**Background**

An automation rental firm lends robot cells to garment, upholstery and filter workshops. Much of what they handle is cloth, felt or mesh that lets air through, so suction cups lose it. The firm needs a small pneumatic needle gripper. Its units move from customer to customer, get knocked, are set by people new to them, and come back with blunt needles.

**Goals**

- Carry 0.3 kg of cloth.
- Push every needle with at least 0.5 N at 4 bar, so that dense felt is entered.
- Needle depth set by hand from 0 to at least 2 mm, square to the face, to within 0.1 mm, and then locked.
- Needles out, or back, within 0.1 s.
- Light cloth that clings must also let go.
- Nothing near the cloth may stain or snag it.
- Blunt needles changed in 15 minutes with hand tools, on the robot, with the air side closed.

**Constraints**

- 500 units a year, at a making cost below €70.
- At most 90 x 28 x 75 mm with fittings on and needles out, tubes excluded. The grippers stand side by side.
- At most 250 g.
- Filtered air at 4 to 7 bar through 4 mm tube and M5 ports. No electrics.
- The robot's adapter plate has four M4 screws on 28 x 14 mm.
- 0 to 70 °C, indoors; IP30 is enough.
- The maker has a general machine shop and an assembly bench, and regular suppliers of castings, mouldings, sheet work, printed pieces, springs, gears, heat treatment and finishes.

# The design

**What the cloth asks of the needles**

Straight needles would let the cloth slide off. I lean them at 30 degrees to the face and drive two sets against each other, so that they cross in the top layer and their side thrusts cancel. With 0.3 kg and 1 g of robot acceleration the load is 0.3 x 9.81 x 2 = 5.9 N. Over 36 needles that is 0.16 N each. What the cloth itself will bear has to be tried.

Entering felt is harder: 18 needles a set at 0.5 N need 9 N along the needles, at 4 bar. The tips travel from 0.6 mm below the face to 2.5 mm above it, which is 6.2 mm along the needle.

**One cylinder for two opposed sets**

Two 8 mm cylinders, each in line with its needles, would give 20 N each at 4 bar. But they double the pistons and seals, and need two depth stops that agree. I use one upright cylinder and a cam, with one stop for both sets. The T shape puts the long needle field over a short body, and the fittings fit under the overhang.

A return spring would take force from the outward stroke just where 4 bar is scarce, so the cylinder is double-acting. Its piston is 14 mm: 154 mm² gives 62 N at 4 bar, 92 N at 6 and 108 N at 7. The return side gives 81 N at 6 bar.

**A cam that must run dry**

Grease would stain the cloth, so the head has none. Each set hangs on two pins in 30 degree slots of a fixed block of PET with a solid lubricant, so every needle moves only along itself. A yoke on the piston rod drives one pin of each set.

With level slots in the yoke, its push would stand 60 degrees from the pin's travel. At a friction of 0.25 the guide slot adds 14 degrees and the roller (4 mm bore, 7 mm outside) about 8. That makes 82 of the 90 degrees at which the cam locks. I let the yoke's slots fall 15 degrees the other way, so the push starts at 45 degrees and ends at 67. The price is a longer stroke: 4.54 mm instead of 3.1.

About 0.40 of each half of the piston force then reaches the needles: 30.8 x 0.40 = 12.3 N at 4 bar. A 12 mm piston would give 9 N, with nothing left for seal drag. The 14 mm one leaves 3.3 N a set for it, and the cam bears a third more.

The yoke is 5 mm 7075 plate with sintered bronze rollers. The pins are polished 303 steel, 3.97 mm in 4.05 mm slots. Every slot runs 0.8 mm past the pin's travel at both ends, so the stroke ends in the cylinder and not in the plastic.

**Setting the depth with a thumb**

A threaded brass sleeve around the rod is the upper stop. A captive wheel turns it through a hexagon, and the wheel shows at front and back of the body. An M10 x 0.5 thread changes the depth by 0.5 / 1.46 = 0.34 mm a turn, so 0.1 mm is 105 degrees of wheel. An M10 x 1.5 thread would leave only 35 degrees.

Piston and return air both push the sleeve upward, so thread play doesn't shift the setting. At its deepest the sleeve's flange meets the end of its bore, and it can't be screwed out. A set screw locks the thread through a nylon pad.

**Holding the cam against its own thrust**

The piston can lift the guide block with up to 108 N. A slotted cross pin holds it, borne in the head's front wall and in a rib on the back wall, so its thread carries none of that load. Even with all 108 N at mid-span, 108 x 14.4 / 4 over a section modulus of 6.1 mm³ is 64 MPa, where 303 steel yields at about 240. The block's ears lie in seats under the face plate, which keeps it from rocking.

PET grows more than aluminium, about 65 millionths a degree against 23. From 20 to 70 °C the 75.4 mm across the ears gains 0.16 mm on the head, and 0.6 mm is free. The guide slots have less room. A set's two slots lie 22 mm apart across their run, and at 70 °C they have spread (65 - 23) x 50 x 22 / 1,000,000 = 0.05 mm more than the pins, out of 0.08 mm of play. The slots' own tolerance can take the other 0.03 mm, and the needle bars' holes, which space the pins, have no close tolerance yet. They need one before release, and the play must be worked out again with it. Acetal, at 110 millionths, would spread about 0.1 mm and use it up.

**Needles that can be replaced**

If a single needle meets a hard table and takes its set's full 39 N at 7 bar, it bends: about 68 N across a free length of 7.6 mm is over 7,000 MPa in a 0.9 mm needle. No needle that fits cloth survives this, so needles are wear parts. A bent one may not draw back through its 1.6 mm slot, and then the plate can't come off. That stays open: I have to work out how to free it, and the instructions must keep the depth below the cloth's thickness on a hard table. Nine are bonded into a 2 mm 7075 bar, and that bar is the spare, held by two M2 screws.

**A face that cloth can slide on**

The face plate is polished hard stainless strip, 0.8 mm thick, flush in the head's rim. One corner is rounder than the rest: turned over, the plate's slots would miss the needles by about 2 mm.

The strip alone is too thin to sink an M2 head, so the two countersunk heads, outside the needle field, reach through it and 0.5 mm into notches in the block's ears. Button heads would stand 1 mm proud. Soft goods give way there. Stiff ones don't.

**Cut from stock at 500 a year**

A mould of, say, €5,000 for the guide block would add €10 to each gripper in its first year, against a €70 aim. So the block is milled from PET plate, and body and head from 6061-T6. The cylinder is bored straight into the body, which saves a bought cylinder and its bracket. Mass agrees: a solid block of the body's size is 34 cm³, or 93 g in aluminium and 270 g in steel.

Flat pieces are laser-cut, and only their working slots, seats and grooves are milled. Round pieces are turned. Needles, bushes, rollers, seals, standard screws and fittings are bought.

The bore narrows from the foot in steps of 18, 16, 14 and 11 mm. Each O-ring thus passes the circlip groove and the air holes without touching them.

**Air in, air out**

The two working ports sit one above the other on the narrow side, with 1.5 mm drillings to the chambers. The fittings end 3.7 mm inside the head's overhang, which shields them from some knocks. The lower one clears the adapter plate by only 0.35 mm.

A third port sends a puff through the head and out of the needle slots to free clinging cloth. The guide block's sill turns the jet away from the cam. There are no cables.

**Closing it up and opening it again**

Sleeve, piston, cap and circlip go in from the foot. The wheel drops over the hexagon, and the head goes on over two dowels. Block, yoke, pins and bars are built as a cassette on the bench, lowered in, screwed to the rod and pinned. The face plate closes the head.

To change needles, run them back, as the plate can't lift off over slanted needles. Then shut off the air, take off the plate, the cross pin and the yoke screw, and lift the cassette out. The cylinder stays shut and the gripper stays on the robot. An inner bar comes off only after the outer bar over it.

**Check against the brief**

- 0.3 kg of cloth: to be tested; the cloth sets the limit.
- 0.5 N a needle at 4 bar: to be tested. At a friction of 0.25 it is 12.3 / 18 = 0.68 N before seal drag, where a 12 mm piston would give 0.5 N and miss by the drag. Seal drag may take 3.3 N of a set's 12.3 N and has to be measured.
- Depth 0 to 2 mm: met, with 2.5 mm above the face. Stiff, flat goods get all of it, as the screw heads are sunk; button heads would leave them 1.5 mm.
- Setting to 0.1 mm: missed if all the play is free. The wheel can do it, with 105 degrees, but 0.08 mm of play at the roller lets the needles float 0.08 / cos 45 x sin 30 = 0.06 mm in depth. Yoke slots 0.07 mm wider would make that 0.1 mm. A set's undriven pin lies 36 mm from the driven one along the face and 29 mm along the run, so its own 0.08 mm of play can tilt the needles there by 0.08 x 36 / 29 = 0.1 mm more. The driven pin's play in its guide slot adds 0.08 x 36 / 29 - 0.08 / cos 45 x sin 15 = 0.07 mm. That is 0.23 mm in all, or 0.11 mm either way. Unless measurement shows that the piston's thrust holds the driven pin to one side, a light spring in each set must take up the play. There is no scale, so the user counts turns or gauges the tips. Whether the nylon pad holds the setting under the piston's blows is to be tested.
- 0.1 s: 0.05 s at 100 mm/s; to be tested with the customer's valve and tubes.
- Clinging cloth: to be tested; the puff is gentle.
- Stains and snags: the plate is polished and the head has no grease, though the sintered rollers hold a little oil; to be tested, the screw heads above all.
- Needle change in 15 minutes: missed where another gripper stands close in front, and to be timed elsewhere, where a bent needle may still block it. The cross pin comes out at the front, so a gripper standing close there has to be moved first. The lock screw needs that side too, and the wheel that side or the back, so I ask the buyer: can neighbours leave room there for a hand and the 24 mm pin?
- Cost: not costed. The bored body, the milled block and the laser-cut flat pieces serve it, but all pieces must be priced against the €70 before release.
- Size: met, 80 x 24.8 x 66.5 mm over wheel and tips, against 90 x 28 x 75.
- 250 g: estimated at 204 g, to be weighed.
- Air and ports: met at the two working ports, M5 with 4 mm fittings. The blow-off port is M5 too, but comes open, and the user adds its fitting. No electrics. A leak test at 7 bar follows assembly.
- Adapter plate: met, four M4 threads 8 mm deep on 28 x 14 mm.
- 0 to 70 °C: to be tested. At 70 °C the PET block takes 0.05 mm of the pins' 0.08 mm of play. In acetal the pins might bind, and wider slots would let the needles tilt further.
- IP30: the needle slots are 1.6 mm wide against the 2.5 mm probe. The open blow-off port is blind except for a 2 mm drilling, so the probe gets no further there. Beside the wheel the window narrows from 2.9 to 0.6 mm, which stops it too; to be tested.

With no sensor, the robot can't tell whether the needles moved.

The buyer's answer holds up the release. If neighbours can't leave that room, I have to work out how the cross pin, the lock screw and the wheel can be reached from the gripper's ends. The model that follows doesn't have that.

design.py (build123d, millimetres) builds the pieces and their assembly, and ends with product, the parts list, where each made piece names the folder of its shop programs. Its other words: bodies: what moves as one, the first standing still; joins: how the copies of a body hold; joints: a tree, each at 0 in the pose drawn; after: joints that move first; holds_by: the pair that keeps a setting, or hand, or load; flexible: thin and springy; stops: copies that meet at the end of a range; loops: pins that close a linkage; couples: gears, screws, belts and cables; order: each copy with the way it comes from, and how far; show: about six seconds of the product at work; stands: false if it is held, hung or bolted down; mounted: what a wall, door or bench holds; comes_out: pulls right out; along: threaded on before the wire is fixed; yearly: how many are made in a year; spec: the ratings, loads, sizes and flows of such a product; drives: what moves each axis; tools: tool points with their payload; tolerances: datums, sizes and fits that matter, by piece. Part 1 of 2:

FILE: design.py
"""Pneumatic needle gripper for fabric: 36 needles at 30 degrees, 14 mm double-acting cylinder, depth wheel."""

from math import cos, radians, sin, tan

from build123d import *


# Threads and drills (ISO 261)
PITCH = {2: 0.4, 2.5: 0.45, 3: 0.5, 4: 0.7, 5: 0.8}
DRILL_POINT = 140
EDGE_BREAK = 0.3
LEAD_IN = 0.3
LEAD_ANGLE = 30  # lead-ins of the seals and of the cassette
CLEARANCE = {2: 2.4, 2.5: 2.9, 3: 3.4}

# Working numbers
NEEDLE_ANGLE = 30
YOKE_ANGLE = 15  # the yoke's slots fall against the guide slots, and cross them at 45 degrees
DEPTH_SET = 2  # tips above the face, as the wheel is set
DEPTH_MAX = 2.5
TIP_RECESS = 0.6  # withdrawn tips lie this far below the face
SIN, COS, TAN = (f(radians(NEEDLE_ANGLE)) for f in (sin, cos, tan))
YOKE_SIN, YOKE_COS, YOKE_TAN = (f(radians(YOKE_ANGLE)) for f in (sin, cos, tan))
TIP_STROKE, TIP_LIFT, TIP_SPARE = DEPTH_MAX + TIP_RECESS, DEPTH_SET + TIP_RECESS, DEPTH_MAX - DEPTH_SET
NEEDLE_STROKE, SIDE_STROKE = TIP_STROKE / SIN, TIP_STROKE / TAN
STROKE_PER_DEPTH = 1 + YOKE_TAN / TAN
STROKE, LIFT = TIP_STROKE * STROKE_PER_DEPTH, TIP_LIFT * STROKE_PER_DEPTH

# Body
BODY_L, BODY_W, BODY_H = 41, 24, 35
BODY_CORNER_R = 2
PANEL_RISE, PANEL_RAMP, PANEL_BLEND_R = 0.5, 1.5, 5.5
FRONT_PANEL_W, SIDE_PANEL_W = 29, 13
WINDOW_H, WINDOW_W = 8, 20.6
WINDOW_FLARE_W, WINDOW_LIP, WINDOW_LIP_R = 24, 0.7, 0.4
WHEEL_ROOM_W = 26
WINDOW_Z = BODY_H - WINDOW_H
PORT_THREAD, PORT_THREAD_DEPTH, PORT_DEPTH, PORT_MOUTH_D = 5, 5, 6.3, 5.7  # M5 ports to ISO 16030
EXTEND_PORT_Z, RETRACT_PORT_Z, BLOW_PORT_Z = 5, 15, 29
BLOW_SPOT_D, BLOW_SPOT_DEPTH = 6, 0.5
AIRWAY_D, AIRWAY_ZS = 1.5, (6, 14.6)
BLOW_WAY_D, BLOW_WAY_X = 2, -16
BLOW_SEAL, BLOW_GLAND_D, BLOW_GLAND_DEPTH = (2, 1), 4.3, 0.75
LOCK_Z, LOCK_THREAD, LOCK_THREAD_DEPTH, LOCK_MOUTH_D = 24.5, 3, 5.3, 3.8
MOUNT_PITCH, MOUNT_THREAD, MOUNT_DEPTH = (28, 14), 4, 8
MOUNT_PLACES = [(u * MOUNT_PITCH[0] / 2, v * MOUNT_PITCH[1] / 2) for u, v in ((1, 1), (-1, 1), (-1, -1), (1, -1))]
PORT_ZS = (EXTEND_PORT_Z, RETRACT_PORT_Z, BLOW_PORT_Z)

# Cylinder. The bore narrows in steps from the foot, so that each O-ring passes the circlip groove and the airways
# untouched and meets only its own lead-in
CLIP_BORE_D, CLIP_BORE_TOP_Z = 18, 2.8
CAP_SEAT_D, CAP_SEAT_TOP_Z = 16, 6.85
BORE_D, BORE_TOP_Z = 14, 15.5
SLEEVE_SEAT_D = 11
BORE_PLAY, SEAL_LEAD = 0.08, 0.4
CLIP_GROOVE_D, CLIP_GROOVE_W, CLIP_Z, CLIP_T = 19, 1.1, 0.9, 1  # DIN 472, 18 x 1; the air holds it on the outer flank
CAP_D, CAP_T, CAP_LIP, CAP_FLANGE_D, CAP_FLANGE_T = CAP_SEAT_D - BORE_PLAY, 3.5, 0.6, 17.8, 0.8
CAP_SEAL, CAP_GROOVE_D, CAP_GROOVE_W = (14, 1), 14.4, 1.3
PISTON_SEAL, PISTON_GROOVE_D, PISTON_GROOVE_W = (11.5, 1.5), 11.5, 2
PISTON_LAND_D, PISTON_LAND_H = BORE_D - BORE_PLAY, 4
PISTON_FOOT_D, PISTON_FOOT_H = 8, 1
STOP_FACE_D, PISTON_STOP_H = 10, 0.5
PISTON_H = PISTON_FOOT_H + PISTON_LAND_H + PISTON_STOP_H
ROD_D, ROD_L, ROD_THREAD_DEPTH = 4.97, 27.6, 4.5
ROD_FLATS, ROD_FLAT_L, ROD_FLAT_R = 4, 7, 3  # the head's floor holds the rod by them against turning
CAP_Z = CLIP_Z + CLIP_T
CAP_TOP_Z = CAP_Z + CAP_T
CAP_GROOVE_TOP = CAP_T - CAP_LIP
PISTON_Z = CAP_TOP_Z + LIFT

SLEEVE_THREAD, SLEEVE_PITCH = 10, 0.5
SLEEVE_NOSE_H, SLEEVE_THREAD_TOP, SLEEVE_H = 4.6, 13.8, 20.5
SLEEVE_LAND_D, SLEEVE_LAND_H, SLEEVE_LAND_CHAMFER = SLEEVE_SEAT_D - BORE_PLAY, 2.6, 0.15
SLEEVE_SEAL, SLEEVE_GROOVE_D, SLEEVE_GROOVE_W = (9, 1), 9.35, 1.3  # a thin, greased ring, as the thumb has to turn it
SLEEVE_RELIEF_D, SLEEVE_RELIEF_W = 9.2, 0.9
SLEEVE_HEX, SLEEVE_HEX_D, SLEEVE_HEX_LEAD, SLEEVE_BORE_D = 8, 9, 0.5, 5.2
VENT_W, VENT_DEPTH = 1.5, 0.3  # lets the return air onto the whole piston while it lies on the nose
BUSH_BORE, BUSH_D, BUSH_L = 5, 8.03, 4  # ISO 2795, outside 8 s7
BUSH_SEAT_D, BUSH_SEAT_DEPTH = 8, 4.1
ROD_SEAL, ROD_GLAND_D, ROD_GLAND_W = (5, 1), 6.6, 1.4
PAD_D, PAD_L = 2.4, 2.7
SLEEVE_Z = PISTON_Z + PISTON_H
SLEEVE_FLANGE_TOP = SLEEVE_NOSE_H + SLEEVE_LAND_H
SLEEVE_SEAT_TOP_Z = CAP_TOP_Z + STROKE + PISTON_H + SLEEVE_FLANGE_TOP
SEALED_BORES = ((CAP_SEAT_D, CLIP_BORE_TOP_Z, CAP_SEAT_TOP_Z), (BORE_D, CAP_SEAT_TOP_Z, BORE_TOP_Z), (SLEEVE_SEAT_D, BORE_TOP_Z, SLEEVE_SEAT_TOP_Z))

# Depth wheel
WHEEL_TEETH, WHEEL_MODULE = 60, 0.4
WHEEL_D = WHEEL_MODULE * (WHEEL_TEETH + 2)
WHEEL_ROOT_D = WHEEL_D - 4.5 * WHEEL_MODULE
WHEEL_FLANK_ANGLE, WHEEL_ROOT_LAND = 25, 0.28  # the straight knurl is hobbed, a little deeper than a rolled one
WHEEL_H, WHEEL_CHAMFER = 7.8, 0.4
WHEEL_COLLAR_D, WHEEL_COLLAR_H = 15, 0.3
WHEEL_HEX, WHEEL_RECESS_D, WHEEL_RECESS_DEPTH = 8.1, 10.5, 2.5

# Head
HEAD_L, HEAD_W, HEAD_H = 80, BODY_W, 29
HEAD_CORNER, RIM_CHAMFER, RIM_W, RECESS_R = 0.8, 0.4, 1.2, 2
FLUTE_L, FLUTE_PITCH, FLUTE_EDGE = 8, 2.4, 2.8
FLUTE_FLOOR_W, FLUTE_FLANK_R, FLUTE_DEPTH = 0.3, 0.5, 0.3
KEY_CORNER_R = 5.5  # the rear right corner of the recess and the face plate, which goes in one way only
POCKET_L, POCKET_W, POCKET_R, FLOOR_T = 67, 19, 3.2, 3
EAR_SEAT_L, EAR_SEAT_W, EAR_SEAT_R, EAR_SEAT_BLEND_R = 76, 9.6, 1.6, 1
ROD_SLOT_W, ROD_SLOT_RUN = 4.2, 3
SLEEVE_ROOM_D, SLEEVE_ROOM_DEPTH = 9.5, 1.3
HEAD_SCREW_PLACES, HEAD_SCREW_DEPTH = [(16.5, 6), (-16.5, -6)], 6
DOWEL_PLACES = [(16.5, -3), (-16.5, 6)]  # the head goes on one way only
DOWEL_D, DOWEL_L, DOWEL_IN_BODY, DOWEL_SEAT_DEPTH = 2.5, 6, 3.5, 4.5
DOWEL_PRESS_D, DOWEL_SLIP_D = 2.48, 2.53
FACE_Z = BODY_H + HEAD_H
FLOOR_Z = BODY_H + FLOOR_T

# Slotted screw: the cross pin of the guide block. Its shank lies in the front wall and its pilot in a rib of the back wall,
# both reamed in line, so that the thread carries none of the cam's load
SLOTTED_Z = FACE_Z - 11
SLOTTED_D, SLOTTED_HOLE_D = 3.97, 4
SLOTTED_SLOT_W, SLOTTED_SLOT_DEPTH, SLOTTED_SLOT_ANGLE = 0.7, 0.8, 45
PILOT_D, PILOT_L, PILOT_SEAT_D, PILOT_SEAT_DEPTH = 2.97, 2.4, 3, 3.1
SLOTTED_THREAD, SLOTTED_TIP_L, SLOTTED_RELIEF_D, SLOTTED_RELIEF_W = 2.5, 6.8, 1.85, 0.9
RIB_W, RIB_Y, RIB_CROWN = 6, 4.9, 2.4  # the rib's top lies this far above the screw

# Face plate
FACE_T, FACE_GAP = 0.8, 0.2
FACE_L, FACE_W = (size - 2 * (RIM_W + FACE_GAP) for size in (HEAD_L, HEAD_W))
FACE_SCREW_X, FACE_SCREW_THREAD, FACE_SCREW_L, FACE_SCREW_DEPTH = 35.5, 2, 8, 5.5
NEEDLE_SLOT_L, NEEDLE_SLOT_W = 4.5, 1.6

# Guide block. The pins run dry in its slots, and its sill turns the blow-off air aside from the yoke's well. Its ears lie
# in seats of the head, clamped under the face plate; it is lifted in and out by the ends of the well
BLOCK_L, BLOCK_W, BLOCK_H, BLOCK_CHAMFER = 65, 9.5, 21.7, 0.5
EAR_SPAN, EAR_T, EAR_NOTCH_W = 75.4, 2.5, 3.6  # the notches clear the sunk heads of the face screws
WELL_W, WELL_RUN, SILL_T, SILL_WINDOW_RUN = 5.3, 39.4, 2, 16
GUIDE_SLOT_W = 4.05
CAM_OVERRUN = 0.8  # at both ends of every slot: the stroke ends in the cylinder, never in the cam
BLOCK_Z = FACE_Z - FACE_T - BLOCK_H

# Needles and their bars. A bar with its nine needles is the spare part, held by two screws; it is drawn fully out
NEEDLE_D, NEEDLE_L, NEEDLE_POINT_L = 0.9, 13, 3.5
NEEDLE_COUNT, NEEDLE_PITCH, NEEDLE_FIRST_X = 9, 5.7, -17.5
NEEDLE_EXITS = [NEEDLE_FIRST_X + k * NEEDLE_PITCH for k in range(NEEDLE_COUNT)]
PIN_PLACES = DRIVEN_PIN, STEADY_PIN = (-8.6, 0), (27.5, -4.5)  # the yoke drives the first, on the needles' line of thrust
PIN_DROP = 9  # the driven pin below the face when the needles are fully out
BAR_T, BAR_START, BAR_BOTTOM, BAR_TOP = 2, -25.4, 4, 7.7
BAR_LUG_R, BAR_BLEND_R, BAR_CORNER_R = 3.2, 1, 0.3
BAR_HOLE_D, BAR_COUNTERSINK_D = 2.2, 4.6
GROOVE_D, GROOVE_SINK = 1, 0.6  # the needle's axis lies this far under the bar's face
GROOVE_END = NEEDLE_L - NEEDLE_D / 2 - DEPTH_MAX / SIN
BAR_PLAY, BAR_GAP = 0.1, 0.3  # to each side of the guide block, and between the two sets
INNER_BAR_Y = BLOCK_W / 2 + BAR_PLAY
OUTER_BAR_Y = INNER_BAR_Y + BAR_T + BAR_GAP
BAR_BACK_YS = (-OUTER_BAR_Y, INNER_BAR_Y + BAR_T)
ROW_YS = [y - BAR_T + GROOVE_SINK for y in BAR_BACK_YS]
PIN_TOP_Z = FACE_Z - PIN_DROP
PIN_Z = PIN_TOP_Z - TIP_SPARE

# Guide pins: the bars are screwed against their ends, and the guide block lies between their collars and the inner bar
PIN_D, PIN_COLLAR_D, PIN_THREAD_DEPTH = 3.97, 6, 4.8
PIN_L, PIN_COLLAR_L = OUTER_BAR_Y + INNER_BAR_Y, OUTER_BAR_Y - INNER_BAR_Y
ROLLER_BORE, ROLLER_D, ROLLER_L = 4, 7.03, 4  # ISO 2795, outside 7 s7

YOKE_L, YOKE_H, YOKE_T, YOKE_SLOT_W = 40.4, 19, 5, 7.08
YOKE_FOOT_L, YOKE_FOOT_H, YOKE_ARM_RISE = 14, 4.5, 5.3
YOKE_FORK_W, YOKE_SEAT_W, YOKE_SEAT_H, YOKE_THROAT_RISE = 5, 7.8, 2.5, 9.5
YOKE_END_R, YOKE_CORNER_R = 5, 1.6
YOKE_Z = PISTON_Z + PISTON_H + ROD_L

# Bought screws and fittings
CAP_SCREW_HEADS = {2.5: (4.5, 2), 3: (5.5, 2.5)}  # diameter and key, ISO 4762
HEAD_SCREW_THREAD, HEAD_SCREW_L = 3, 8
YOKE_SCREW_THREAD, YOKE_SCREW_L = 2.5, 8
BAR_SCREW_THREAD, BAR_SCREW_L, BAR_SCREW_HEAD_D, SMALL_KEY = 2, 6, 4.48, 1.3  # ISO 10642
SET_SCREW_L, SET_SCREW_KEY = 4, 1.5  # ISO 4026
FITTING_D, FITTING_BARREL_L, FITTING_L, FITTING_NECK_D = 9, 10, 12.3, 8
FITTING_LINE_AT, FITTING_LINE_W = 9.2, 0.3
FITTING_STUD_L, FITTING_KEY, GASKET_D, GASKET_T = 4, 2.5, 7.8, 0.5
COLLAR_D, COLLAR_T, COLLAR_GAP, COLLAR_STEM_D, TUBE_BORE_D = 9.3, 2.2, 0.8, 6, 4.2
COLLAR_STEM_L, COLLAR_BARB_D, COLLAR_BARB_H = 4, 7, 1

# Places that follow from the sizes
FLUTE_ZS = (FLUTE_EDGE, FLUTE_EDGE + FLUTE_PITCH, HEAD_H - FLUTE_EDGE - FLUTE_PITCH, HEAD_H - FLUTE_EDGE)
FLUTE_END_X = HEAD_L / 2 - FLUTE_L + FLUTE_FLANK_R
NEEDLE_SLOT_PLACES = [(way * (x - FACE_T / 2 / TAN), way * y) for way in (1, -1) for y in ROW_YS for x in NEEDLE_EXITS]
GROOVE_ENDS = [(x - GROOVE_END * COS, PIN_DROP - GROOVE_END * SIN) for x in NEEDLE_EXITS]
GROOVE_PLACES = [Location((x, y, BAR_T - GROOVE_SINK), (0, 0, NEEDLE_ANGLE)) for x, y in GROOVE_ENDS]
RIB_TOP = SLOTTED_Z + RIB_CROWN - BODY_H
SLOTTED_SHANK_L = HEAD_W / 2 + RIB_Y
EAR_SEAT_RISE = HEAD_H - FACE_T - EAR_T
FACE_SCREW_PLACES = [(way * FACE_SCREW_X, 0) for way in (-1, 1)]
GUIDE_SLOTS = [((way * (x - SIDE_STROKE / 2), PIN_TOP_Z + rise - TIP_STROKE / 2 - BLOCK_Z), way * NEEDLE_ANGLE) for way in (1, -1) for x, rise in PIN_PLACES]
GUIDE_SLOT_RUN = NEEDLE_STROKE + 2 * CAM_OVERRUN
CROSS_HOLE_RISE = SLOTTED_Z - BLOCK_Z
YOKE_SLOT_RISE = PIN_TOP_Z - TIP_STROKE / 2 - (YOKE_Z - LIFT + STROKE / 2)
YOKE_SLOTS = [((way * (DRIVEN_PIN[0] - SIDE_STROKE / 2), YOKE_SLOT_RISE), -way * YOKE_ANGLE) for way in (1, -1)]
YOKE_SLOT_RUN = SIDE_STROKE / YOKE_COS + 2 * CAM_OVERRUN

ON_BASE = (Align.CENTER, Align.CENTER, Align.MIN)
HANGING = (Align.CENTER, Align.CENTER, Align.MAX)


def half_section(*points):
    """The half section of a round piece, from (diameter, z) corners."""
    with BuildSketch(Plane.XZ) as section:
        Polygon(*[(d / 2, z) for d, z in points], align=None)
    return section.sketch


def cone_depth(d):
    return d / 2 / tan(radians(DRILL_POINT / 2))


def drilling(*steps, mouth=0, pointed=False):
    """The room of a hole that runs down from z = 0 in (diameter, depth) steps, with a countersunk mouth."""
    first = steps[0][0]
    points, top = [(0, 0)], 0
    if mouth:
        points.append((mouth, 0))
        top = (mouth - first) / 2
    for d, depth in steps:
        points += [(d, -top), (d, -depth)]
        top = depth
    points.append((0, -top - pointed * cone_depth(steps[-1][0])))
    with BuildPart() as room:
        revolve(half_section(*points), Axis.Z)
    return room.part


def tap_drill(thread):
    return round(thread - PITCH[thread], 2)


def tap_drill_depth(thread, depth):
    return depth + 3 * PITCH[thread]


def tapping(thread, depth):
    """The room of a blind tapped hole."""
    steps = (thread, depth), (tap_drill(thread), tap_drill_depth(thread, depth))
    return drilling(*steps, mouth=thread + LEAD_IN, pointed=True)


def seal_land(z, d, height, groove_d, groove_w, edge):
    """Corners of a land that runs in a bore, with its O-ring groove, from z upward."""
    lip = (height - groove_w) / 2
    low, high, top = z + lip, z + height - lip, z + height
    return [(d - 2 * edge, z), (d, z + edge), (d, low), (groove_d, low), (groove_d, high), (d, high), (d, top - edge), (d - 2 * edge, top)]


def lead_length(width):
    return width / tan(radians(LEAD_ANGLE))


def corners_at(sketch, test):
    return [v for v in sketch.vertices() if test(abs(v.X), v.Y)]


def near(a, b):
    return abs(a - b) < 1e-4


def body_outline():
    """A rounded core with a raised panel on each side."""
    x, y = BODY_L / 2, BODY_W / 2
    core_x, core_y = x - PANEL_RISE, y - PANEL_RISE
    front, side = FRONT_PANEL_W / 2, SIDE_PANEL_W / 2
    quarter = [(x, side), (core_x, side + PANEL_RAMP), (core_x, core_y), (front + PANEL_RAMP, core_y), (front, y)]
    half = quarter + [(-u, v) for u, v in reversed(quarter)]
    with BuildSketch() as outline:
        Polygon(*half, *[(-u, -v) for u, v in half], align=None)
        fillet(corners_at(outline, lambda u, v: near(u, core_x) != near(abs(v), core_y)), PANEL_BLEND_R)
        fillet(corners_at(outline, lambda u, v: near(u, core_x) and near(abs(v), core_y)), BODY_CORNER_R)
    return outline.sketch


def window_outline():
    """The barrel-shaped room of the wheel, flared to the front and the back."""
    lip_x, lip_y = WINDOW_W / 2, BODY_W / 2 - WINDOW_LIP
    out_x, out_y = WINDOW_FLARE_W - lip_x, BODY_W / 2 + WINDOW_LIP
    with BuildSketch() as outline:
        with BuildLine():
            ThreePointArc((lip_x, -lip_y), (WHEEL_ROOM_W / 2, 0), (lip_x, lip_y))
            Polyline((lip_x, lip_y), (out_x, out_y), (-out_x, out_y), (-lip_x, lip_y))
            ThreePointArc((-lip_x, lip_y), (-WHEEL_ROOM_W / 2, 0), (-lip_x, -lip_y))
            Polyline((-lip_x, -lip_y), (-out_x, -out_y), (out_x, -out_y), (lip_x, -lip_y))
        make_face()
        fillet(corners_at(outline, lambda u, v: near(u, lip_x)), WINDOW_LIP_R)
    return outline.sketch


def on_port_side(z):
    return Location((-BODY_L / 2, 0, z), (0, -90, 0))


def on_front(z, y=-BODY_W / 2):
    return Location((0, y, z), (90, 0, 0))


def make_body():
    with BuildPart() as body:
        extrude(body_outline(), BODY_H)
        chamfer(body.faces().sort_by(Axis.Z)[0].edges(), EDGE_BREAK)
        extrude(Plane.XY.offset(WINDOW_Z) * window_outline(), WINDOW_H, dir=(0, 0, 1), mode=Mode.SUBTRACT)

        # Circlip groove, cap seat, bore, sleeve seat and sleeve thread, on one axis
        lead, groove_top = 2 * LEAD_IN, CLIP_Z + CLIP_GROOVE_W
        steps = [corner for d, foot, top in SEALED_BORES for corner in ((d + 2 * SEAL_LEAD, foot), (d, foot + lead_length(SEAL_LEAD)), (d, top))]
        revolve(half_section(
            (0, 0), (CLIP_BORE_D + lead, 0), (CLIP_BORE_D, LEAD_IN), (CLIP_BORE_D, CLIP_Z), (CLIP_GROOVE_D, CLIP_Z),
            (CLIP_GROOVE_D, groove_top), (CLIP_BORE_D, groove_top), (CLIP_BORE_D, CLIP_BORE_TOP_Z), *steps,
            (SLEEVE_THREAD, SLEEVE_SEAT_TOP_Z), (SLEEVE_THREAD, WINDOW_Z), (0, WINDOW_Z)), Axis.Z, mode=Mode.SUBTRACT)

        # Air ports and their drillings
        with Locations(*[on_port_side(z) for z in PORT_ZS]):
            add(drilling((PORT_THREAD, PORT_THREAD_DEPTH), (tap_drill(PORT_THREAD), PORT_DEPTH), mouth=PORT_MOUTH_D), mode=Mode.SUBTRACT)
        with Locations(on_port_side(BLOW_PORT_Z)):
            Cylinder(BLOW_SPOT_D / 2, BLOW_SPOT_DEPTH, align=HANGING, mode=Mode.SUBTRACT)
        with Locations(*[on_port_side(z) for z in AIRWAY_ZS]):
            Cylinder(AIRWAY_D / 2, BODY_L / 2, align=HANGING, mode=Mode.SUBTRACT)
        with Locations((BLOW_WAY_X, 0, BODY_H)):
            add(drilling((BLOW_GLAND_D, BLOW_GLAND_DEPTH), (BLOW_WAY_D, BODY_H - BLOW_PORT_Z)), mode=Mode.SUBTRACT)

        # Lock screw, head screws, dowels and mounting threads
        with Locations(on_front(LOCK_Z)):
            add(drilling((LOCK_THREAD, LOCK_THREAD_DEPTH), (tap_drill(LOCK_THREAD), BODY_W / 2), mouth=LOCK_MOUTH_D), mode=Mode.SUBTRACT)
        with Locations(*[(x, y, BODY_H) for x, y in HEAD_SCREW_PLACES]):
            add(tapping(HEAD_SCREW_THREAD, HEAD_SCREW_DEPTH), mode=Mode.SUBTRACT)
        with Locations(*[(x, y, BODY_H) for x, y in DOWEL_PLACES]):
            add(drilling((DOWEL_PRESS_D, DOWEL_SEAT_DEPTH), mouth=DOWEL_D + lead, pointed=True), mode=Mode.SUBTRACT)
        with Locations(*[Location((x, y, 0), (180, 0, 0)) for x, y in MOUNT_PLACES]):
            add(tapping(MOUNT_THREAD, MOUNT_DEPTH), mode=Mode.SUBTRACT)
    return body.part


def head_outline():
    with BuildSketch() as outline:
        Rectangle(HEAD_L, HEAD_W)
        chamfer(outline.vertices(), HEAD_CORNER)
    return outline.sketch


def pocket_outline():
    """The foot of the pocket, where the rib stands on the back wall."""
    with BuildSketch() as outline:
        RectangleRounded(POCKET_L, POCKET_W, POCKET_R)
        with Locations((0, RIB_Y)):
            Rectangle(RIB_W, POCKET_W, align=(Align.CENTER, Align.MIN), mode=Mode.SUBTRACT)
        fillet(corners_at(outline, lambda x, y: near(x, RIB_W / 2) and near(y, POCKET_W / 2)), POCKET_R)
    return outline.sketch


def mouth_outline():
    """The mouth of the pocket, with a seat at each end for an ear of the guide block."""
    with BuildSketch() as outline:
        RectangleRounded(POCKET_L, POCKET_W, POCKET_R)
        RectangleRounded(EAR_SEAT_L, EAR_SEAT_W, EAR_SEAT_R)
        fillet(corners_at(outline, lambda x, y: near(x, POCKET_L / 2) and near(abs(y), EAR_SEAT_W / 2)), EAR_SEAT_BLEND_R)
    return outline.sketch


def keyed_outline(length, width):
    """A rounded rectangle with one corner rounder than the others."""
    with BuildSketch() as outline:
        Rectangle(length, width)
        fillet([v for v in outline.vertices() if v.X > 0 and v.Y > 0], KEY_CORNER_R)
        fillet(corners_at(outline, lambda x, y: near(x, length / 2) and near(abs(y), width / 2)), RECESS_R)
    return outline.sketch


def make_head():
    with BuildPart() as flute:
        with BuildSketch(Plane.XZ):
            SlotCenterPoint((FLUTE_L / 2, 0), (0, 0), FLUTE_FLOOR_W + 2 * FLUTE_FLANK_R)
        extrude(amount=2 * FLUTE_FLANK_R, both=True)
        floors = flute.faces().sort_by(Axis.Y)
        fillet(floors[0].edges() + floors[-1].edges(), FLUTE_FLANK_R)

    with BuildPart() as head:
        extrude(head_outline(), HEAD_H)
        chamfer(head.faces().sort_by(Axis.Z)[-1].edges(), RIM_CHAMFER)
        chamfer(head.faces().sort_by(Axis.Z)[0].edges(), EDGE_BREAK)

        # Recess of the face plate and pocket of the cassette
        ledge = HEAD_H - FACE_T
        extrude(Plane.XY.offset(ledge) * keyed_outline(HEAD_L - 2 * RIM_W, HEAD_W - 2 * RIM_W), FACE_T, dir=(0, 0, 1), mode=Mode.SUBTRACT)
        extrude(Plane.XY.offset(EAR_SEAT_RISE) * mouth_outline(), EAR_T, dir=(0, 0, 1), mode=Mode.SUBTRACT)
        ledge_face = next(f for f in head.faces().filter_by(Plane.XY) if near(f.center().Z, ledge))
        chamfer(ledge_face.inner_wires()[0].edges(), LEAD_IN, lead_length(LEAD_IN), reference=ledge_face)
        with BuildSketch(Plane.XY.offset(RIB_TOP)):
            RectangleRounded(POCKET_L, POCKET_W, POCKET_R)
        extrude(amount=EAR_SEAT_RISE - RIB_TOP, mode=Mode.SUBTRACT)
        extrude(Plane.XY.offset(FLOOR_T) * pocket_outline(), RIB_TOP - FLOOR_T, dir=(0, 0, 1), mode=Mode.SUBTRACT)
        chamfer([e for e in head.edges() if near(e.center().Y, RIB_Y) and near(e.center().Z, RIB_TOP)], LEAD_IN)
        with Locations(*[(x, y, EAR_SEAT_RISE) for x, y in FACE_SCREW_PLACES]):
            add(tapping(FACE_SCREW_THREAD, FACE_SCREW_DEPTH), mode=Mode.SUBTRACT)

        # Room for the sleeve's end, and the slot for the flats of the rod
        Cylinder(SLEEVE_ROOM_D / 2, SLEEVE_ROOM_DEPTH, align=ON_BASE, mode=Mode.SUBTRACT)
        with BuildSketch():
            SlotCenterToCenter(ROD_SLOT_RUN, ROD_SLOT_W, rotation=90)
        extrude(amount=FLOOR_T, mode=Mode.SUBTRACT)
        room_face = next(f for f in head.faces().filter_by(Plane.XY) if near(f.center().Z, SLEEVE_ROOM_DEPTH))
        chamfer(room_face.inner_wires()[0].edges(), LEAD_IN)

        # Holes in the floor
        screw_hole = CLEARANCE[HEAD_SCREW_THREAD]
        floor_holes = [(screw_hole, HEAD_SCREW_PLACES, screw_hole + LEAD_IN), (DOWEL_SLIP_D, DOWEL_PLACES, DOWEL_D + 2 * LEAD_IN),
                       (BLOW_WAY_D, [(BLOW_WAY_X, 0)], 0)]
        for d, places, mouth in floor_holes:
            with Locations(*[Location((x, y, 0), (180, 0, 0)) for x, y in places]):
                add(drilling((d, FLOOR_T), mouth=mouth), mode=Mode.SUBTRACT)

        # Seats and thread of the slotted screw
        with Locations(on_front(SLOTTED_Z - BODY_H)):
            add(drilling((SLOTTED_HOLE_D, HEAD_W / 2), (PILOT_SEAT_D, SLOTTED_SHANK_L + PILOT_SEAT_DEPTH), (SLOTTED_THREAD, HEAD_W),
                         mouth=SLOTTED_HOLE_D + 2 * LEAD_IN), mode=Mode.SUBTRACT)

        # Two flutes at each corner
        flute_y = HEAD_W / 2 + 2 * FLUTE_FLANK_R - FLUTE_DEPTH
        with Locations(*[Location((end * FLUTE_END_X, side * flute_y, z), (0, 90 - 90 * end, 0))
                         for end in (-1, 1) for side in (-1, 1) for z in FLUTE_ZS]):
            add(flute.part, mode=Mode.SUBTRACT)
    return head.part


def face_plate_outline():
    with BuildSketch() as outline:
        add(keyed_outline(FACE_L, FACE_W))
        with Locations(*NEEDLE_SLOT_PLACES):
            SlotOverall(NEEDLE_SLOT_L, NEEDLE_SLOT_W, mode=Mode.SUBTRACT)
        with Locations(*FACE_SCREW_PLACES):
            Circle(CLEARANCE[FACE_SCREW_THREAD] / 2, mode=Mode.SUBTRACT)
    return outline.sketch


def make_face_plate():
    with BuildPart() as plate:
        extrude(face_plate_outline(), FACE_T)
        with Locations(*[(x, y, FACE_T) for x, y in FACE_SCREW_PLACES]):
            add(drilling((CLEARANCE[FACE_SCREW_THREAD], 2 * FACE_T), mouth=BAR_COUNTERSINK_D), mode=Mode.SUBTRACT)
    return plate.part


def bar_outline():
    """A rail with a lug under it for each guide pin."""
    end = STEADY_PIN[0] + BAR_LUG_R
    with BuildSketch() as outline:
        with Locations((BAR_START, BAR_BOTTOM)):
            Rectangle(end - BAR_START, BAR_TOP - BAR_BOTTOM, align=(Align.MIN, Align.MIN))
        for x, y in PIN_PLACES:
            with Locations((x, y)):
                Rectangle(2 * BAR_LUG_R, BAR_BOTTOM - y, align=(Align.CENTER, Align.MIN))
                Circle(BAR_LUG_R)
        fillet([v for v in outline.vertices() if near(v.Y, BAR_BOTTOM) and BAR_START + 1 < v.X < end - 1], BAR_BLEND_R)
        fillet([v for v in outline.vertices() if near(v.X, BAR_START) or near(v.Y, BAR_TOP)], BAR_CORNER_R)
    return outline.sketch


def grooved_bar(screw_places):
    with BuildPart() as groove:
        with BuildSketch():
            SlotCenterPoint((NEEDLE_L / 2, 0), (0, 0), GROOVE_D)
            split(bisect_by=Plane.ZX)
        revolve(axis=Axis.X, revolution_arc=-180)
        with BuildSketch():
            SlotCenterPoint((NEEDLE_L / 2, 0), (0, 0), GROOVE_D)
        extrude(amount=BAR_T)

    with BuildPart() as bar:
        extrude(bar_outline(), BAR_T)
        with Locations(*GROOVE_PLACES):
            add(groove.part, mode=Mode.SUBTRACT)
        with Locations(*screw_places):
            add(drilling((BAR_HOLE_D, BAR_T), mouth=BAR_COUNTERSINK_D), mode=Mode.SUBTRACT)
    return bar.part


def make_needle_bar():
    """The outer bar, countersunk on its grooved face."""
    return grooved_bar([Location((x, y, BAR_T)) for x, y in PIN_PLACES])


def make_inner_needle_bar():
    """The inner bar, countersunk on its plain face."""
    return grooved_bar([Location((x, y, 0), (180, 0, 0)) for x, y in PIN_PLACES])


def make_guide_pin():
    """Its collar stands on z = 0."""
    edge = EDGE_BREAK / 2
    with BuildPart() as pin:
        revolve(half_section(
            (0, 0), (PIN_COLLAR_D - 2 * edge, 0), (PIN_COLLAR_D, edge), (PIN_COLLAR_D, PIN_COLLAR_L - edge), (PIN_COLLAR_D - 2 * edge, PIN_COLLAR_L),
            (PIN_D, PIN_COLLAR_L), (PIN_D, PIN_L - lead_length(edge)), (PIN_D - 2 * edge, PIN_L), (0, PIN_L)), Axis.Z)
        with Locations((0, 0, PIN_L), Rotation(180, 0, 0)):
            add(drilling((BAR_SCREW_THREAD, PIN_THREAD_DEPTH), (tap_drill(BAR_SCREW_THREAD), PIN_L / 2), mouth=BAR_SCREW_THREAD + LEAD_IN), mode=Mode.SUBTRACT)
    return pin.part


def make_guide_block():
    with BuildPart() as block:
        Box(BLOCK_L, BLOCK_W, BLOCK_H - EAR_T, align=ON_BASE)
        chamfer(block.faces().sort_by(Axis.Z)[0].edges(), BLOCK_CHAMFER)
        with BuildSketch(Plane.XY.offset(BLOCK_H)):
            RectangleRounded(EAR_SPAN, BLOCK_W, EAR_SEAT_R)
            with Locations(*[(way * EAR_SPAN / 2, 0) for way in (-1, 1)]):
                SlotCenterToCenter(EAR_SPAN - 2 * FACE_SCREW_X, EAR_NOTCH_W, mode=Mode.SUBTRACT)
        extrude(amount=-EAR_T)

        # Well of the yoke, and the window in its sill
        for run, floor in (WELL_RUN, SILL_T), (SILL_WINDOW_RUN, 0):
            with BuildSketch(Plane.XY.offset(floor)):
                SlotCenterToCenter(run, WELL_W)
            extrude(amount=BLOCK_H, mode=Mode.SUBTRACT)

        # Guide slots and the hole of the slotted screw
        with BuildSketch(Plane.XZ):
            with Locations(*[Location(centre, angle) for centre, angle in GUIDE_SLOTS]):
                SlotCenterToCenter(GUIDE_SLOT_RUN, GUIDE_SLOT_W)
        extrude(amount=BLOCK_W, both=True, mode=Mode.SUBTRACT)
        with Locations(on_front(CROSS_HOLE_RISE, -BLOCK_W / 2)):
            add(drilling((SLOTTED_HOLE_D, BLOCK_W), mouth=SLOTTED_HOLE_D + 2 * LEAD_IN), mode=Mode.SUBTRACT)
    return block.part


def yoke_outline(stock=0):
    """Two rising arms on a foot; the fork between them widens to the seat of the screw. stock lies on the foot and the seat."""
    foot, end, fork, seat = YOKE_FOOT_L / 2, YOKE_L / 2, YOKE_FORK_W / 2, YOKE_SEAT_W / 2
    half = [(foot, -stock), (foot, YOKE_ARM_RISE), (end, YOKE_ARM_RISE + (end - foot) * YOKE_TAN), (end, YOKE_H), (fork, YOKE_H),
            (fork, YOKE_THROAT_RISE), (seat, YOKE_FOOT_H + YOKE_SEAT_H), (seat, YOKE_FOOT_H + stock)]
    with BuildSketch() as outline:
        Polygon(*half, *[(-x, y) for x, y in reversed(half)], align=None)
        fillet(corners_at(outline, lambda x, y: near(x, foot) or near(x, seat)), YOKE_CORNER_R)
        fillet(corners_at(outline, lambda x, y: near(x, end)), YOKE_END_R)
        chamfer(corners_at(outline, lambda x, y: near(x, fork) and near(y, YOKE_H)), 2 * LEAD_IN)
    return outline.sketch


def make_yoke():
    with BuildPart() as yoke:
        extrude(yoke_outline(), YOKE_T, dir=(0, 0, 1))
        with BuildSketch():
            with Locations(*[Location(centre, angle) for centre, angle in YOKE_SLOTS]):
                SlotCenterToCenter(YOKE_SLOT_RUN, YOKE_SLOT_W)
        extrude(amount=YOKE_T, mode=Mode.SUBTRACT)
        with Locations(Location((0, 0, YOKE_T / 2), (90, 0, 0))):
            Cylinder(CLEARANCE[YOKE_SCREW_THREAD] / 2, YOKE_FOOT_H, align=HANGING, mode=Mode.SUBTRACT)
    return yoke.part


def make_slotted_screw():
    """A headless shoulder screw; its shoulder lies on z = 0."""
    edge, relief_end = EDGE_BREAK / 2, -PILOT_L - SLOTTED_RELIEF_W
    with BuildPart() as screw:
        revolve(half_section(
            (0, -SLOTTED_TIP_L), (SLOTTED_THREAD - 2 * LEAD_IN, -SLOTTED_TIP_L), (SLOTTED_THREAD, LEAD_IN - SLOTTED_TIP_L),
            (SLOTTED_THREAD, relief_end), (SLOTTED_RELIEF_D, relief_end), (SLOTTED_RELIEF_D, -PILOT_L), (PILOT_D - 2 * LEAD_IN, -PILOT_L),
            (PILOT_D, LEAD_IN - PILOT_L), (PILOT_D, 0), (SLOTTED_D - 2 * edge, 0), (SLOTTED_D, edge), (SLOTTED_D, SLOTTED_SHANK_L),
            (0, SLOTTED_SHANK_L)), Axis.Z)
        chamfer(screw.faces().sort_by(Axis.Z)[-1].edges(), edge)
        with Locations((0, 0, SLOTTED_SHANK_L)):
            Box(SLOTTED_HOLE_D, SLOTTED_SLOT_W, SLOTTED_SLOT_DEPTH, align=HANGING, mode=Mode.SUBTRACT)
    return screw.part


def make_piston():
    top = PISTON_H + ROD_L
    with BuildPart() as piston:
        revolve(half_section(
            (0, 0), (PISTON_FOOT_D, 0), (PISTON_FOOT_D, PISTON_FOOT_H),
            *seal_land(PISTON_FOOT_H, PISTON_LAND_D, PISTON_LAND_H, PISTON_GROOVE_D, PISTON_GROOVE_W, LEAD_IN),
            (STOP_FACE_D, PISTON_H - PISTON_STOP_H), (STOP_FACE_D, PISTON_H), (ROD_D, PISTON_H),
            (ROD_D, top - 2 * LEAD_IN), (ROD_D - LEAD_IN, top), (0, top)), Axis.Z)
        with Locations((0, 0, top)):
            add(tapping(YOKE_SCREW_THREAD, ROD_THREAD_DEPTH), mode=Mode.SUBTRACT)

        # Two flats, whose round run-outs pass the rod seal
        with BuildSketch(Plane.XZ):
            with Locations(*[(way * (ROD_FLATS / 2 + ROD_FLAT_R), top) for way in (-1, 1)]):
                SlotCenterToCenter(2 * ROD_FLAT_L, 2 * ROD_FLAT_R, rotation=90)
        extrude(amount=ROD_D, both=True, mode=Mode.SUBTRACT)
    return piston.part


def make_stop_sleeve():
    thread_foot = SLEEVE_FLANGE_TOP + SLEEVE_RELIEF_W
    with BuildPart() as sleeve:
        revolve(half_section(
            (0, 0), (STOP_FACE_D, 0), (STOP_FACE_D, SLEEVE_NOSE_H),
            *seal_land(SLEEVE_NOSE_H, SLEEVE_LAND_D, SLEEVE_LAND_H, SLEEVE_GROOVE_D, SLEEVE_GROOVE_W, SLEEVE_LAND_CHAMFER),
            (SLEEVE_RELIEF_D, SLEEVE_FLANGE_TOP), (SLEEVE_RELIEF_D, thread_foot), (SLEEVE_THREAD, thread_foot),
            (SLEEVE_THREAD, SLEEVE_THREAD_TOP - (SLEEVE_THREAD - SLEEVE_HEX_D) / 2), (SLEEVE_HEX_D, SLEEVE_THREAD_TOP),
            (SLEEVE_HEX_D, SLEEVE_H - SLEEVE_HEX_LEAD), (SLEEVE_HEX_D - 2 * SLEEVE_HEX_LEAD, SLEEVE_H), (0, SLEEVE_H)), Axis.Z)
        with BuildSketch(Plane.XY.offset(SLEEVE_THREAD_TOP)):
            Circle(SLEEVE_THREAD)
            RegularPolygon(SLEEVE_HEX / 2, 6, major_radius=False, mode=Mode.SUBTRACT)
        extrude(amount=SLEEVE_H, mode=Mode.SUBTRACT)
        with Locations(Rotation(180, 0, 0)):
            add(drilling((BUSH_SEAT_D, BUSH_SEAT_DEPTH), (ROD_GLAND_D, BUSH_SEAT_DEPTH + ROD_GLAND_W), (SLEEVE_BORE_D, SLEEVE_H),
                         mouth=BUSH_SEAT_D + 2 * LEAD_IN), mode=Mode.SUBTRACT)
        Box(BORE_D, VENT_W, VENT_DEPTH, align=ON_BASE, mode=Mode.SUBTRACT)
    return sleeve.part


def make_depth_wheel():
    tooth_depth = (WHEEL_D - WHEEL_ROOT_D) / 2
    gap = WHEEL_ROOT_LAND + 2 * tooth_depth * tan(radians(WHEEL_FLANK_ANGLE + 90 / WHEEL_TEETH))
    with BuildPart() as wheel:
        with Locations((0, 0, WHEEL_COLLAR_H)):
            Cylinder(WHEEL_D / 2, WHEEL_H - 2 * WHEEL_COLLAR_H, align=ON_BASE)
        chamfer(wheel.edges().filter_by(GeomType.CIRCLE), WHEEL_CHAMFER)
        Cylinder(WHEEL_COLLAR_D / 2, WHEEL_H, align=ON_BASE)
        with BuildSketch():
            with PolarLocations(WHEEL_ROOT_D / 2, WHEEL_TEETH, start_angle=180 / WHEEL_TEETH):
                Polygon((0, -WHEEL_ROOT_LAND / 2), (tooth_depth, -gap / 2), (tooth_depth, gap / 2), (0, WHEEL_ROOT_LAND / 2), align=None)
            RegularPolygon(WHEEL_HEX / 2, 6, major_radius=False)
        extrude(amount=WHEEL_H, mode=Mode.SUBTRACT)
        Cylinder(WHEEL_RECESS_D / 2, WHEEL_RECESS_DEPTH, align=ON_BASE, mode=Mode.SUBTRACT)
    return wheel.part


def make_end_cap():
    groove_foot = CAP_GROOVE_TOP - CAP_GROOVE_W
    with BuildPart() as cap:
        revolve(half_section(
            (0, 0), (CAP_FLANGE_D, 0), (CAP_FLANGE_D, CAP_FLANGE_T), (CAP_D, CAP_FLANGE_T), (CAP_D, groove_foot), (CAP_GROOVE_D, groove_foot),
            (CAP_GROOVE_D, CAP_GROOVE_TOP), (CAP_D, CAP_GROOVE_TOP), (CAP_D, CAP_T), (0, CAP_T)), Axis.Z)
        faces = cap.faces().sort_by(Axis.Z)
        chamfer(faces[0].edges() + faces[-1].edges(), EDGE_BREAK / 2)
    return cap.part


def make_lock_pad():
    with BuildPart() as pad:
        Cylinder(PAD_D / 2, PAD_L, align=ON_BASE)
    return pad.part


# Bought parts

def make_needle():
    """Along +x, with the centre of its rounded butt at the origin."""
    r, tip = NEEDLE_D / 2, NEEDLE_L - NEEDLE_D / 2
    with BuildPart() as needle:
        with BuildSketch():
            with BuildLine():
                RadiusArc((-r, 0), (0, r), r)
                Polyline((0, r), (tip - NEEDLE_POINT_L, r), (tip, r / 10), (tip, 0), (-r, 0))
            make_face()
        revolve(axis=Axis.X)
    return needle.part


def make_dowel(d, length):
    with BuildPart() as dowel:
        Cylinder(d / 2, length, align=ON_BASE)
        chamfer(dowel.edges().filter_by(GeomType.CIRCLE), d / 10)
    return dowel.part


def make_o_ring(bore, cord):
    with BuildPart() as ring:
        Torus((bore + cord) / 2, cord / 2)
    return ring.part


def make_ring(bore, d, length):
    with BuildPart() as ring:
        Cylinder(d / 2, length, align=ON_BASE)
        Hole(bore / 2)
    return ring.part


def make_circlip():
    back_w, lug_d, eye_d, mouth = 2, 3.6, 1.7, 28
    r = CLIP_GROOVE_D / 2
    with BuildPart() as clip:
        with BuildSketch():
            Circle(r)
            with Locations((back_w / 5, 0)):
                Circle(r - 0.8 * back_w, mode=Mode.SUBTRACT)
            Polygon((0, 0), (r, -r * tan(radians(mouth))), (r, r * tan(radians(mouth))), align=None, mode=Mode.SUBTRACT)
            with PolarLocations(CLIP_BORE_D / 2 - lug_d / 2, 2, -mouth, 4 * mouth):
                Circle(lug_d / 2)
                Circle(eye_d / 2, mode=Mode.SUBTRACT)
        extrude(amount=CLIP_T)
    return clip.part


def key_socket(key, depth):
    with BuildPart() as socket:
        with BuildSketch():
            RegularPolygon(key / 2, 6, major_radius=False)
        extrude(amount=-depth)
    return socket.part


def make_cap_screw(d, length):
    head_d, key = CAP_SCREW_HEADS[d]
    with BuildPart() as screw:
        Cylinder(head_d / 2, d, align=ON_BASE)
        Cylinder(d / 2, length, align=HANGING)
        ends = screw.faces().sort_by(Axis.Z)
        chamfer(ends[0].edges() + ends[-1].edges(), LEAD_IN)
        with Locations((0, 0, d)):
            add(key_socket(key, 0.55 * d), mode=Mode.SUBTRACT)
    return screw.part


def make_set_screw():
    with BuildPart() as screw:
        Cylinder(LOCK_THREAD / 2, SET_SCREW_L, align=HANGING)
        chamfer(screw.faces().sort_by(Axis.Z)[0].edges(), LEAD_IN)
        add(key_socket(SET_SCREW_KEY, SET_SCREW_KEY), mode=Mode.SUBTRACT)
    return screw.part


def make_sunk_screw(length):
    """The countersunk M2 screw of the bars and the face plate."""
    cone = (BAR_SCREW_HEAD_D - BAR_SCREW_THREAD) / 2
    with BuildPart() as screw:
        revolve(half_section((0, 0), (BAR_SCREW_HEAD_D, 0), (BAR_SCREW_THREAD, -cone), (BAR_SCREW_THREAD, -length), (0, -length)), Axis.Z)
        chamfer(screw.faces().sort_by(Axis.Z)[0].edges(), PITCH[BAR_SCREW_THREAD] / 2)
        add(key_socket(SMALL_KEY, 0.6 * cone), mode=Mode.SUBTRACT)
    return screw.part


def make_fitting_body():
    """Round barrel, tightened by a key through its bore; its shoulder lies on z = 0."""
    ring_h, socket_floor = 0.7, 2
    barb_top = COLLAR_STEM_L - COLLAR_BARB_H - COLLAR_GAP
    ring_z = FITTING_L - ring_h
    with BuildPart() as fitting:
        revolve(half_section(
            (0, -FITTING_STUD_L), (PORT_THREAD - 2 * LEAD_IN, -FITTING_STUD_L), (PORT_THREAD, LEAD_IN - FITTING_STUD_L), (PORT_THREAD, 0),
            (FITTING_D - 2 * EDGE_BREAK, 0), (FITTING_D, EDGE_BREAK), (FITTING_D, FITTING_LINE_AT - FITTING_LINE_W / 2),
            (FITTING_D - FITTING_LINE_W, FITTING_LINE_AT), (FITTING_D, FITTING_LINE_AT + FITTING_LINE_W / 2),
            (FITTING_D, FITTING_BARREL_L), (FITTING_NECK_D, ring_z - EDGE_BREAK),
            (FITTING_NECK_D - 2 * EDGE_BREAK, ring_z), (FITTING_NECK_D, ring_z), (FITTING_NECK_D, FITTING_L), (0, FITTING_L)), Axis.Z)
        fillet(fitting.faces().sort_by(Axis.Z)[-1].edges(), EDGE_BREAK)
        with Locations((0, 0, FITTING_L)):
            add(drilling((COLLAR_STEM_D, barb_top), (COLLAR_BARB_D, COLLAR_STEM_L), (TUBE_BORE_D, FITTING_L - socket_floor)), mode=Mode.SUBTRACT)
            add(key_socket(FITTING_KEY, FITTING_L + FITTING_STUD_L), mode=Mode.SUBTRACT)
    return fitting.part


def make_fitting_collar():
    with BuildPart() as collar:
        Cylinder(COLLAR_D / 2, COLLAR_T, align=ON_BASE)
        fillet(collar.edges().filter_by(GeomType.CIRCLE), EDGE_BREAK)
        Cylinder(COLLAR_STEM_D / 2, COLLAR_STEM_L, align=HANGING)
        with Locations((0, 0, -COLLAR_STEM_L)):
            Cylinder(COLLAR_BARB_D / 2, COLLAR_BARB_H, align=ON_BASE)
        with Locations((0, 0, COLLAR_T)):
            add(drilling((TUBE_BORE_D, COLLAR_T + COLLAR_STEM_L), mouth=TUBE_BORE_D + 2 * EDGE_BREAK), mode=Mode.SUBTRACT)
    return collar.part

if __name__ == "__main__":
    outer_bar, inner_bar, needle, guide_pin = make_needle_bar(), make_inner_needle_bar(), make_needle(), make_guide_pin()
    roller, dowel = make_ring(ROLLER_BORE, ROLLER_D, ROLLER_L), make_dowel(DOWEL_D, DOWEL_L)
    head_screw, face_screw, bar_screw = make_cap_screw(HEAD_SCREW_THREAD, HEAD_SCREW_L), make_sunk_screw(FACE_SCREW_L), make_sunk_screw(BAR_SCREW_L)
    fitting, collar, gasket = make_fitting_body(), make_fitting_collar(), make_ring(PORT_THREAD, GASKET_D, GASKET_T)

    # Set B is set A turned half round about the rod.
    sets = [Rotation(0, 0, turn) * Location((-TIP_SPARE / TAN, 0, PIN_Z)) for turn in (0, 180)]
    bar_places = [place * on_front(0, y) for place in sets for y in BAR_BACK_YS]
    pin_places = [place * Location((x, -OUTER_BAR_Y, rise), (-90, 0, 0)) for place in sets for x, rise in PIN_PLACES]
    sunk = (BAR_COUNTERSINK_D - BAR_SCREW_HEAD_D) / 2
    head_rise = BAR_T - sunk
    pin_ends = [Location((0, 0, -head_rise), (180, 0, 0)), Location((0, 0, PIN_L + head_rise))]
    ports = [on_port_side(z) for z in (EXTEND_PORT_Z, RETRACT_PORT_Z)]
    pad_y = -SLEEVE_THREAD / 2

    assembly = Compound(children=[
        Location((0, 0, 0)) * make_body(),  # Body-1
        Location((0, 0, BODY_H)) * make_head(),  # Head-1
        Location((0, 0, FACE_Z - FACE_T)) * make_face_plate(),  # Face plate-1
        *[Location((x, y, FACE_Z - sunk)) * face_screw for x, y in FACE_SCREW_PLACES],  # Face screw, thread lock
        *[Location((x, y, FLOOR_Z)) * head_screw for x, y in HEAD_SCREW_PLACES],  # Head screw, thread lock
        *[Location((x, y, BODY_H - DOWEL_IN_BODY)) * dowel for x, y in DOWEL_PLACES],  # Dowel
        Location((BLOW_WAY_X, 0, BODY_H - BLOW_GLAND_DEPTH / 2)) * make_o_ring(*BLOW_SEAL),  # Blow-off seal-1
        Location((0, 0, CAP_Z)) * make_end_cap(),  # End cap-1
        Location((0, 0, CAP_Z + CAP_GROOVE_TOP - CAP_GROOVE_W / 2)) * make_o_ring(*CAP_SEAL),  # Cap seal-1
        Location((0, 0, CLIP_Z)) * make_circlip(),  # Circlip-1
        Location((0, 0, PISTON_Z)) * make_piston(),  # Piston-1
        Location((0, 0, PISTON_Z + PISTON_FOOT_H + PISTON_LAND_H / 2)) * make_o_ring(*PISTON_SEAL),  # Piston seal-1
        Location((0, 0, SLEEVE_Z)) * make_stop_sleeve(),  # Stop sleeve-1
        Location((0, 0, SLEEVE_Z + SLEEVE_NOSE_H + SLEEVE_LAND_H / 2)) * make_o_ring(*SLEEVE_SEAL),  # Sleeve seal-1
        Location((0, 0, SLEEVE_Z + BUSH_SEAT_DEPTH - BUSH_L)) * make_ring(BUSH_BORE, BUSH_D, BUSH_L),  # Rod bush-1
        Location((0, 0, SLEEVE_Z + BUSH_SEAT_DEPTH + ROD_GLAND_W / 2)) * make_o_ring(*ROD_SEAL),  # Rod seal-1
        Location((0, 0, WINDOW_Z)) * make_depth_wheel(),  # Depth wheel-1
        on_front(LOCK_Z, pad_y) * make_lock_pad(),  # Lock pad-1
        on_front(LOCK_Z, pad_y - PAD_L - SET_SCREW_L) * make_set_screw(),  # Lock screw-1
        on_front(YOKE_Z, YOKE_T / 2) * make_yoke(),  # Yoke-1
        Location((0, 0, YOKE_Z + YOKE_FOOT_H)) * make_cap_screw(YOKE_SCREW_THREAD, YOKE_SCREW_L),  # Yoke screw, thread lock-1
        Location((0, 0, BLOCK_Z)) * make_guide_block(),  # Guide block-1
        on_front(SLOTTED_Z, RIB_Y) * Rotation(0, 0, -SLOTTED_SLOT_ANGLE) * make_slotted_screw(),  # Slotted screw-1
        *[place * outer_bar for place in bar_places[::2]],  # Needle bar
        *[place * inner_bar for place in bar_places[1::2]],  # Inner needle bar
        *[place * groove * needle for place in bar_places for groove in GROOVE_PLACES],  # Needle
        *[place * guide_pin for place in pin_places],  # Guide pin
        *[place * end * bar_screw for place in pin_places for end in pin_ends],  # Bar screw, thread lock
        *[place * Location((0, 0, OUTER_BAR_Y - ROLLER_L / 2)) * roller for place in pin_places[::2]],  # Roller
        *[port * gasket for port in ports],  # Fitting gasket
        *[port * Location((0, 0, GASKET_T)) * fitting for port in ports],  # Fitting body
        *[port * Location((0, 0, GASKET_T + FITTING_L + COLLAR_GAP)) * collar for port in ports],  # Fitting collar
    ])


def copies(name, first, last):
    return [f"{name}-{k}" for k in range(first, last + 1)]


def needles_of(bar):
    first = BARS.index(bar) * NEEDLE_COUNT
    return copies("Needle", first + 1, first + NEEDLE_COUNT)


def screws_of(bar):
    needle_set, inner = divmod(BARS.index(bar), 2)
    return copies("Bar screw, thread lock", 4 * needle_set + 1, 4 * needle_set + 4)[inner::2]


def needle_set(k):
    bars = BARS[2 * k - 2:2 * k]
    return [*(name for bar in bars for name in (bar, *needles_of(bar), *screws_of(bar))), *copies("Guide pin", 2 * k - 1, 2 * k), f"Roller-{k}"]


def fit(size, *at, **more):
    return {"at": list(at), "size": size, **more}


def level(band, *at):
    return {"at": list(at), "place": band}


def drawing(datums, *features):
    return {"general": "ISO 2768-mK", "datums": datums, "features": list(features)}


def thread(male, d, start, end, pitch=None):
    return {"male": male, "d": d, "pitch": pitch or PITCH[d], "from": list(start), "to": list(end)}


def put(*names, way=None, travel=20, **more):
    return {"put": list(names), **({"from": way, "travel": travel} if way else {}), **more}


UP, DOWN, FRONT, BACK, LEFT = [0, 0, 1], [0, 0, -1], [0, -1, 0], [0, 1, 0], [-1, 0, 0]
PISTON_SET = ["Piston-1", "Piston seal-1", "Yoke-1", "Yoke screw, thread lock-1"]
BARS = ["Needle bar-1", "Inner needle bar-1", "Needle bar-2", "Inner needle bar-2"]
SET_A, SET_B = needle_set(1), needle_set(2)
WITHDRAWN = {**{name: [0, 0, -LIFT] for name in PISTON_SET},
             **{name: [-TIP_LIFT / TAN, 0, -TIP_LIFT] for name in SET_A}, **{name: [TIP_LIFT / TAN, 0, -TIP_LIFT] for name in SET_B}}
PIN_X = DRIVEN_PIN[0] - TIP_SPARE / TAN
DEGREES_PER_MM = 360 / SLEEVE_PITCH
DEEPEST, SHALLOWEST = (STROKE - LIFT) * DEGREES_PER_MM, -LIFT * DEGREES_PER_MM
UNLOCKED = 180
FITTING = "straight push-in fitting M5 for 4 mm tube, with gasket"
PORT_MOUTH_X = -BODY_L / 2 - GASKET_T - FITTING_L

product = {
    "name": "Pneumatic needle gripper for fabric",
    "yearly": 500,
    "pieces": {
        "Body": {"folder": "body", "material": "aluminium 6061-T6", "finish": "anodised aluminium", "threads": [
            thread(False, SLEEVE_THREAD, (0, 0, SLEEVE_SEAT_TOP_Z), (0, 0, WINDOW_Z), SLEEVE_PITCH)]},
        "Head": {"folder": "head", "material": "aluminium 6061-T6", "finish": "anodised aluminium", "threads": [
            thread(False, SLOTTED_THREAD, (0, RIB_Y + PILOT_SEAT_DEPTH, SLOTTED_Z - BODY_H), (0, HEAD_W / 2, SLOTTED_Z - BODY_H))]},
        "Face plate": {"folder": "face_plate", "material": "stainless spring steel 301", "finish": "stainless steel"},
        "Needle bar": {"folder": "needle_bar", "material": "aluminium 7075-T6", "finish": "hard anodised aluminium"},
        "Inner needle bar": {"folder": "inner_needle_bar", "material": "aluminium 7075-T6", "finish": "hard anodised aluminium"},
        "Guide block": {"folder": "guide_block", "material": "PET with solid lubricant", "finish": "white plastic"},
        "Guide pin": {"folder": "guide_pin", "material": "stainless steel 303", "finish": "stainless steel"},
        "Yoke": {"folder": "yoke", "material": "aluminium 7075-T6", "finish": "hard anodised aluminium"},
        "Slotted screw": {"folder": "slotted_screw", "material": "stainless steel 303", "finish": "stainless steel", "threads": [
            thread(True, SLOTTED_THREAD, (0, 0, -PILOT_L - SLOTTED_RELIEF_W), (0, 0, -SLOTTED_TIP_L))]},  # set with thread lock
        "Piston": {"folder": "piston", "material": "stainless steel 303", "finish": "stainless steel"},
        "Stop sleeve": {"folder": "stop_sleeve", "material": "brass C360", "finish": "brass", "threads": [
            thread(True, SLEEVE_THREAD, (0, 0, SLEEVE_FLANGE_TOP + SLEEVE_RELIEF_W), (0, 0, SLEEVE_THREAD_TOP), SLEEVE_PITCH)]},
        "Depth wheel": {"folder": "depth_wheel", "material": "aluminium 6061-T6", "finish": "black anodised"},
        "End cap": {"folder": "end_cap", "material": "aluminium 6061-T6", "finish": "anodised aluminium"},
        "Lock pad": {"folder": "lock_pad", "material": "PA6", "finish": "white plastic"},
        "Needle": {"bought": "hardened steel needle 0.9 x 13", "material": "stainless steel 420", "finish": "stainless steel", "grams": 0.05},
        "Roller": {"bought": "self-lubricating sintered bronze bush ISO 2795 4 x 7 x 4", "material": "sintered bronze", "finish": "bronze", "grams": 0.7},
        "Dowel": {"bought": "ISO2338 2.5x6"},
        "Rod bush": {"bought": "sintered bronze bush ISO 2795 5 x 8 x 4", "material": "sintered bronze", "finish": "bronze", "grams": 0.8},
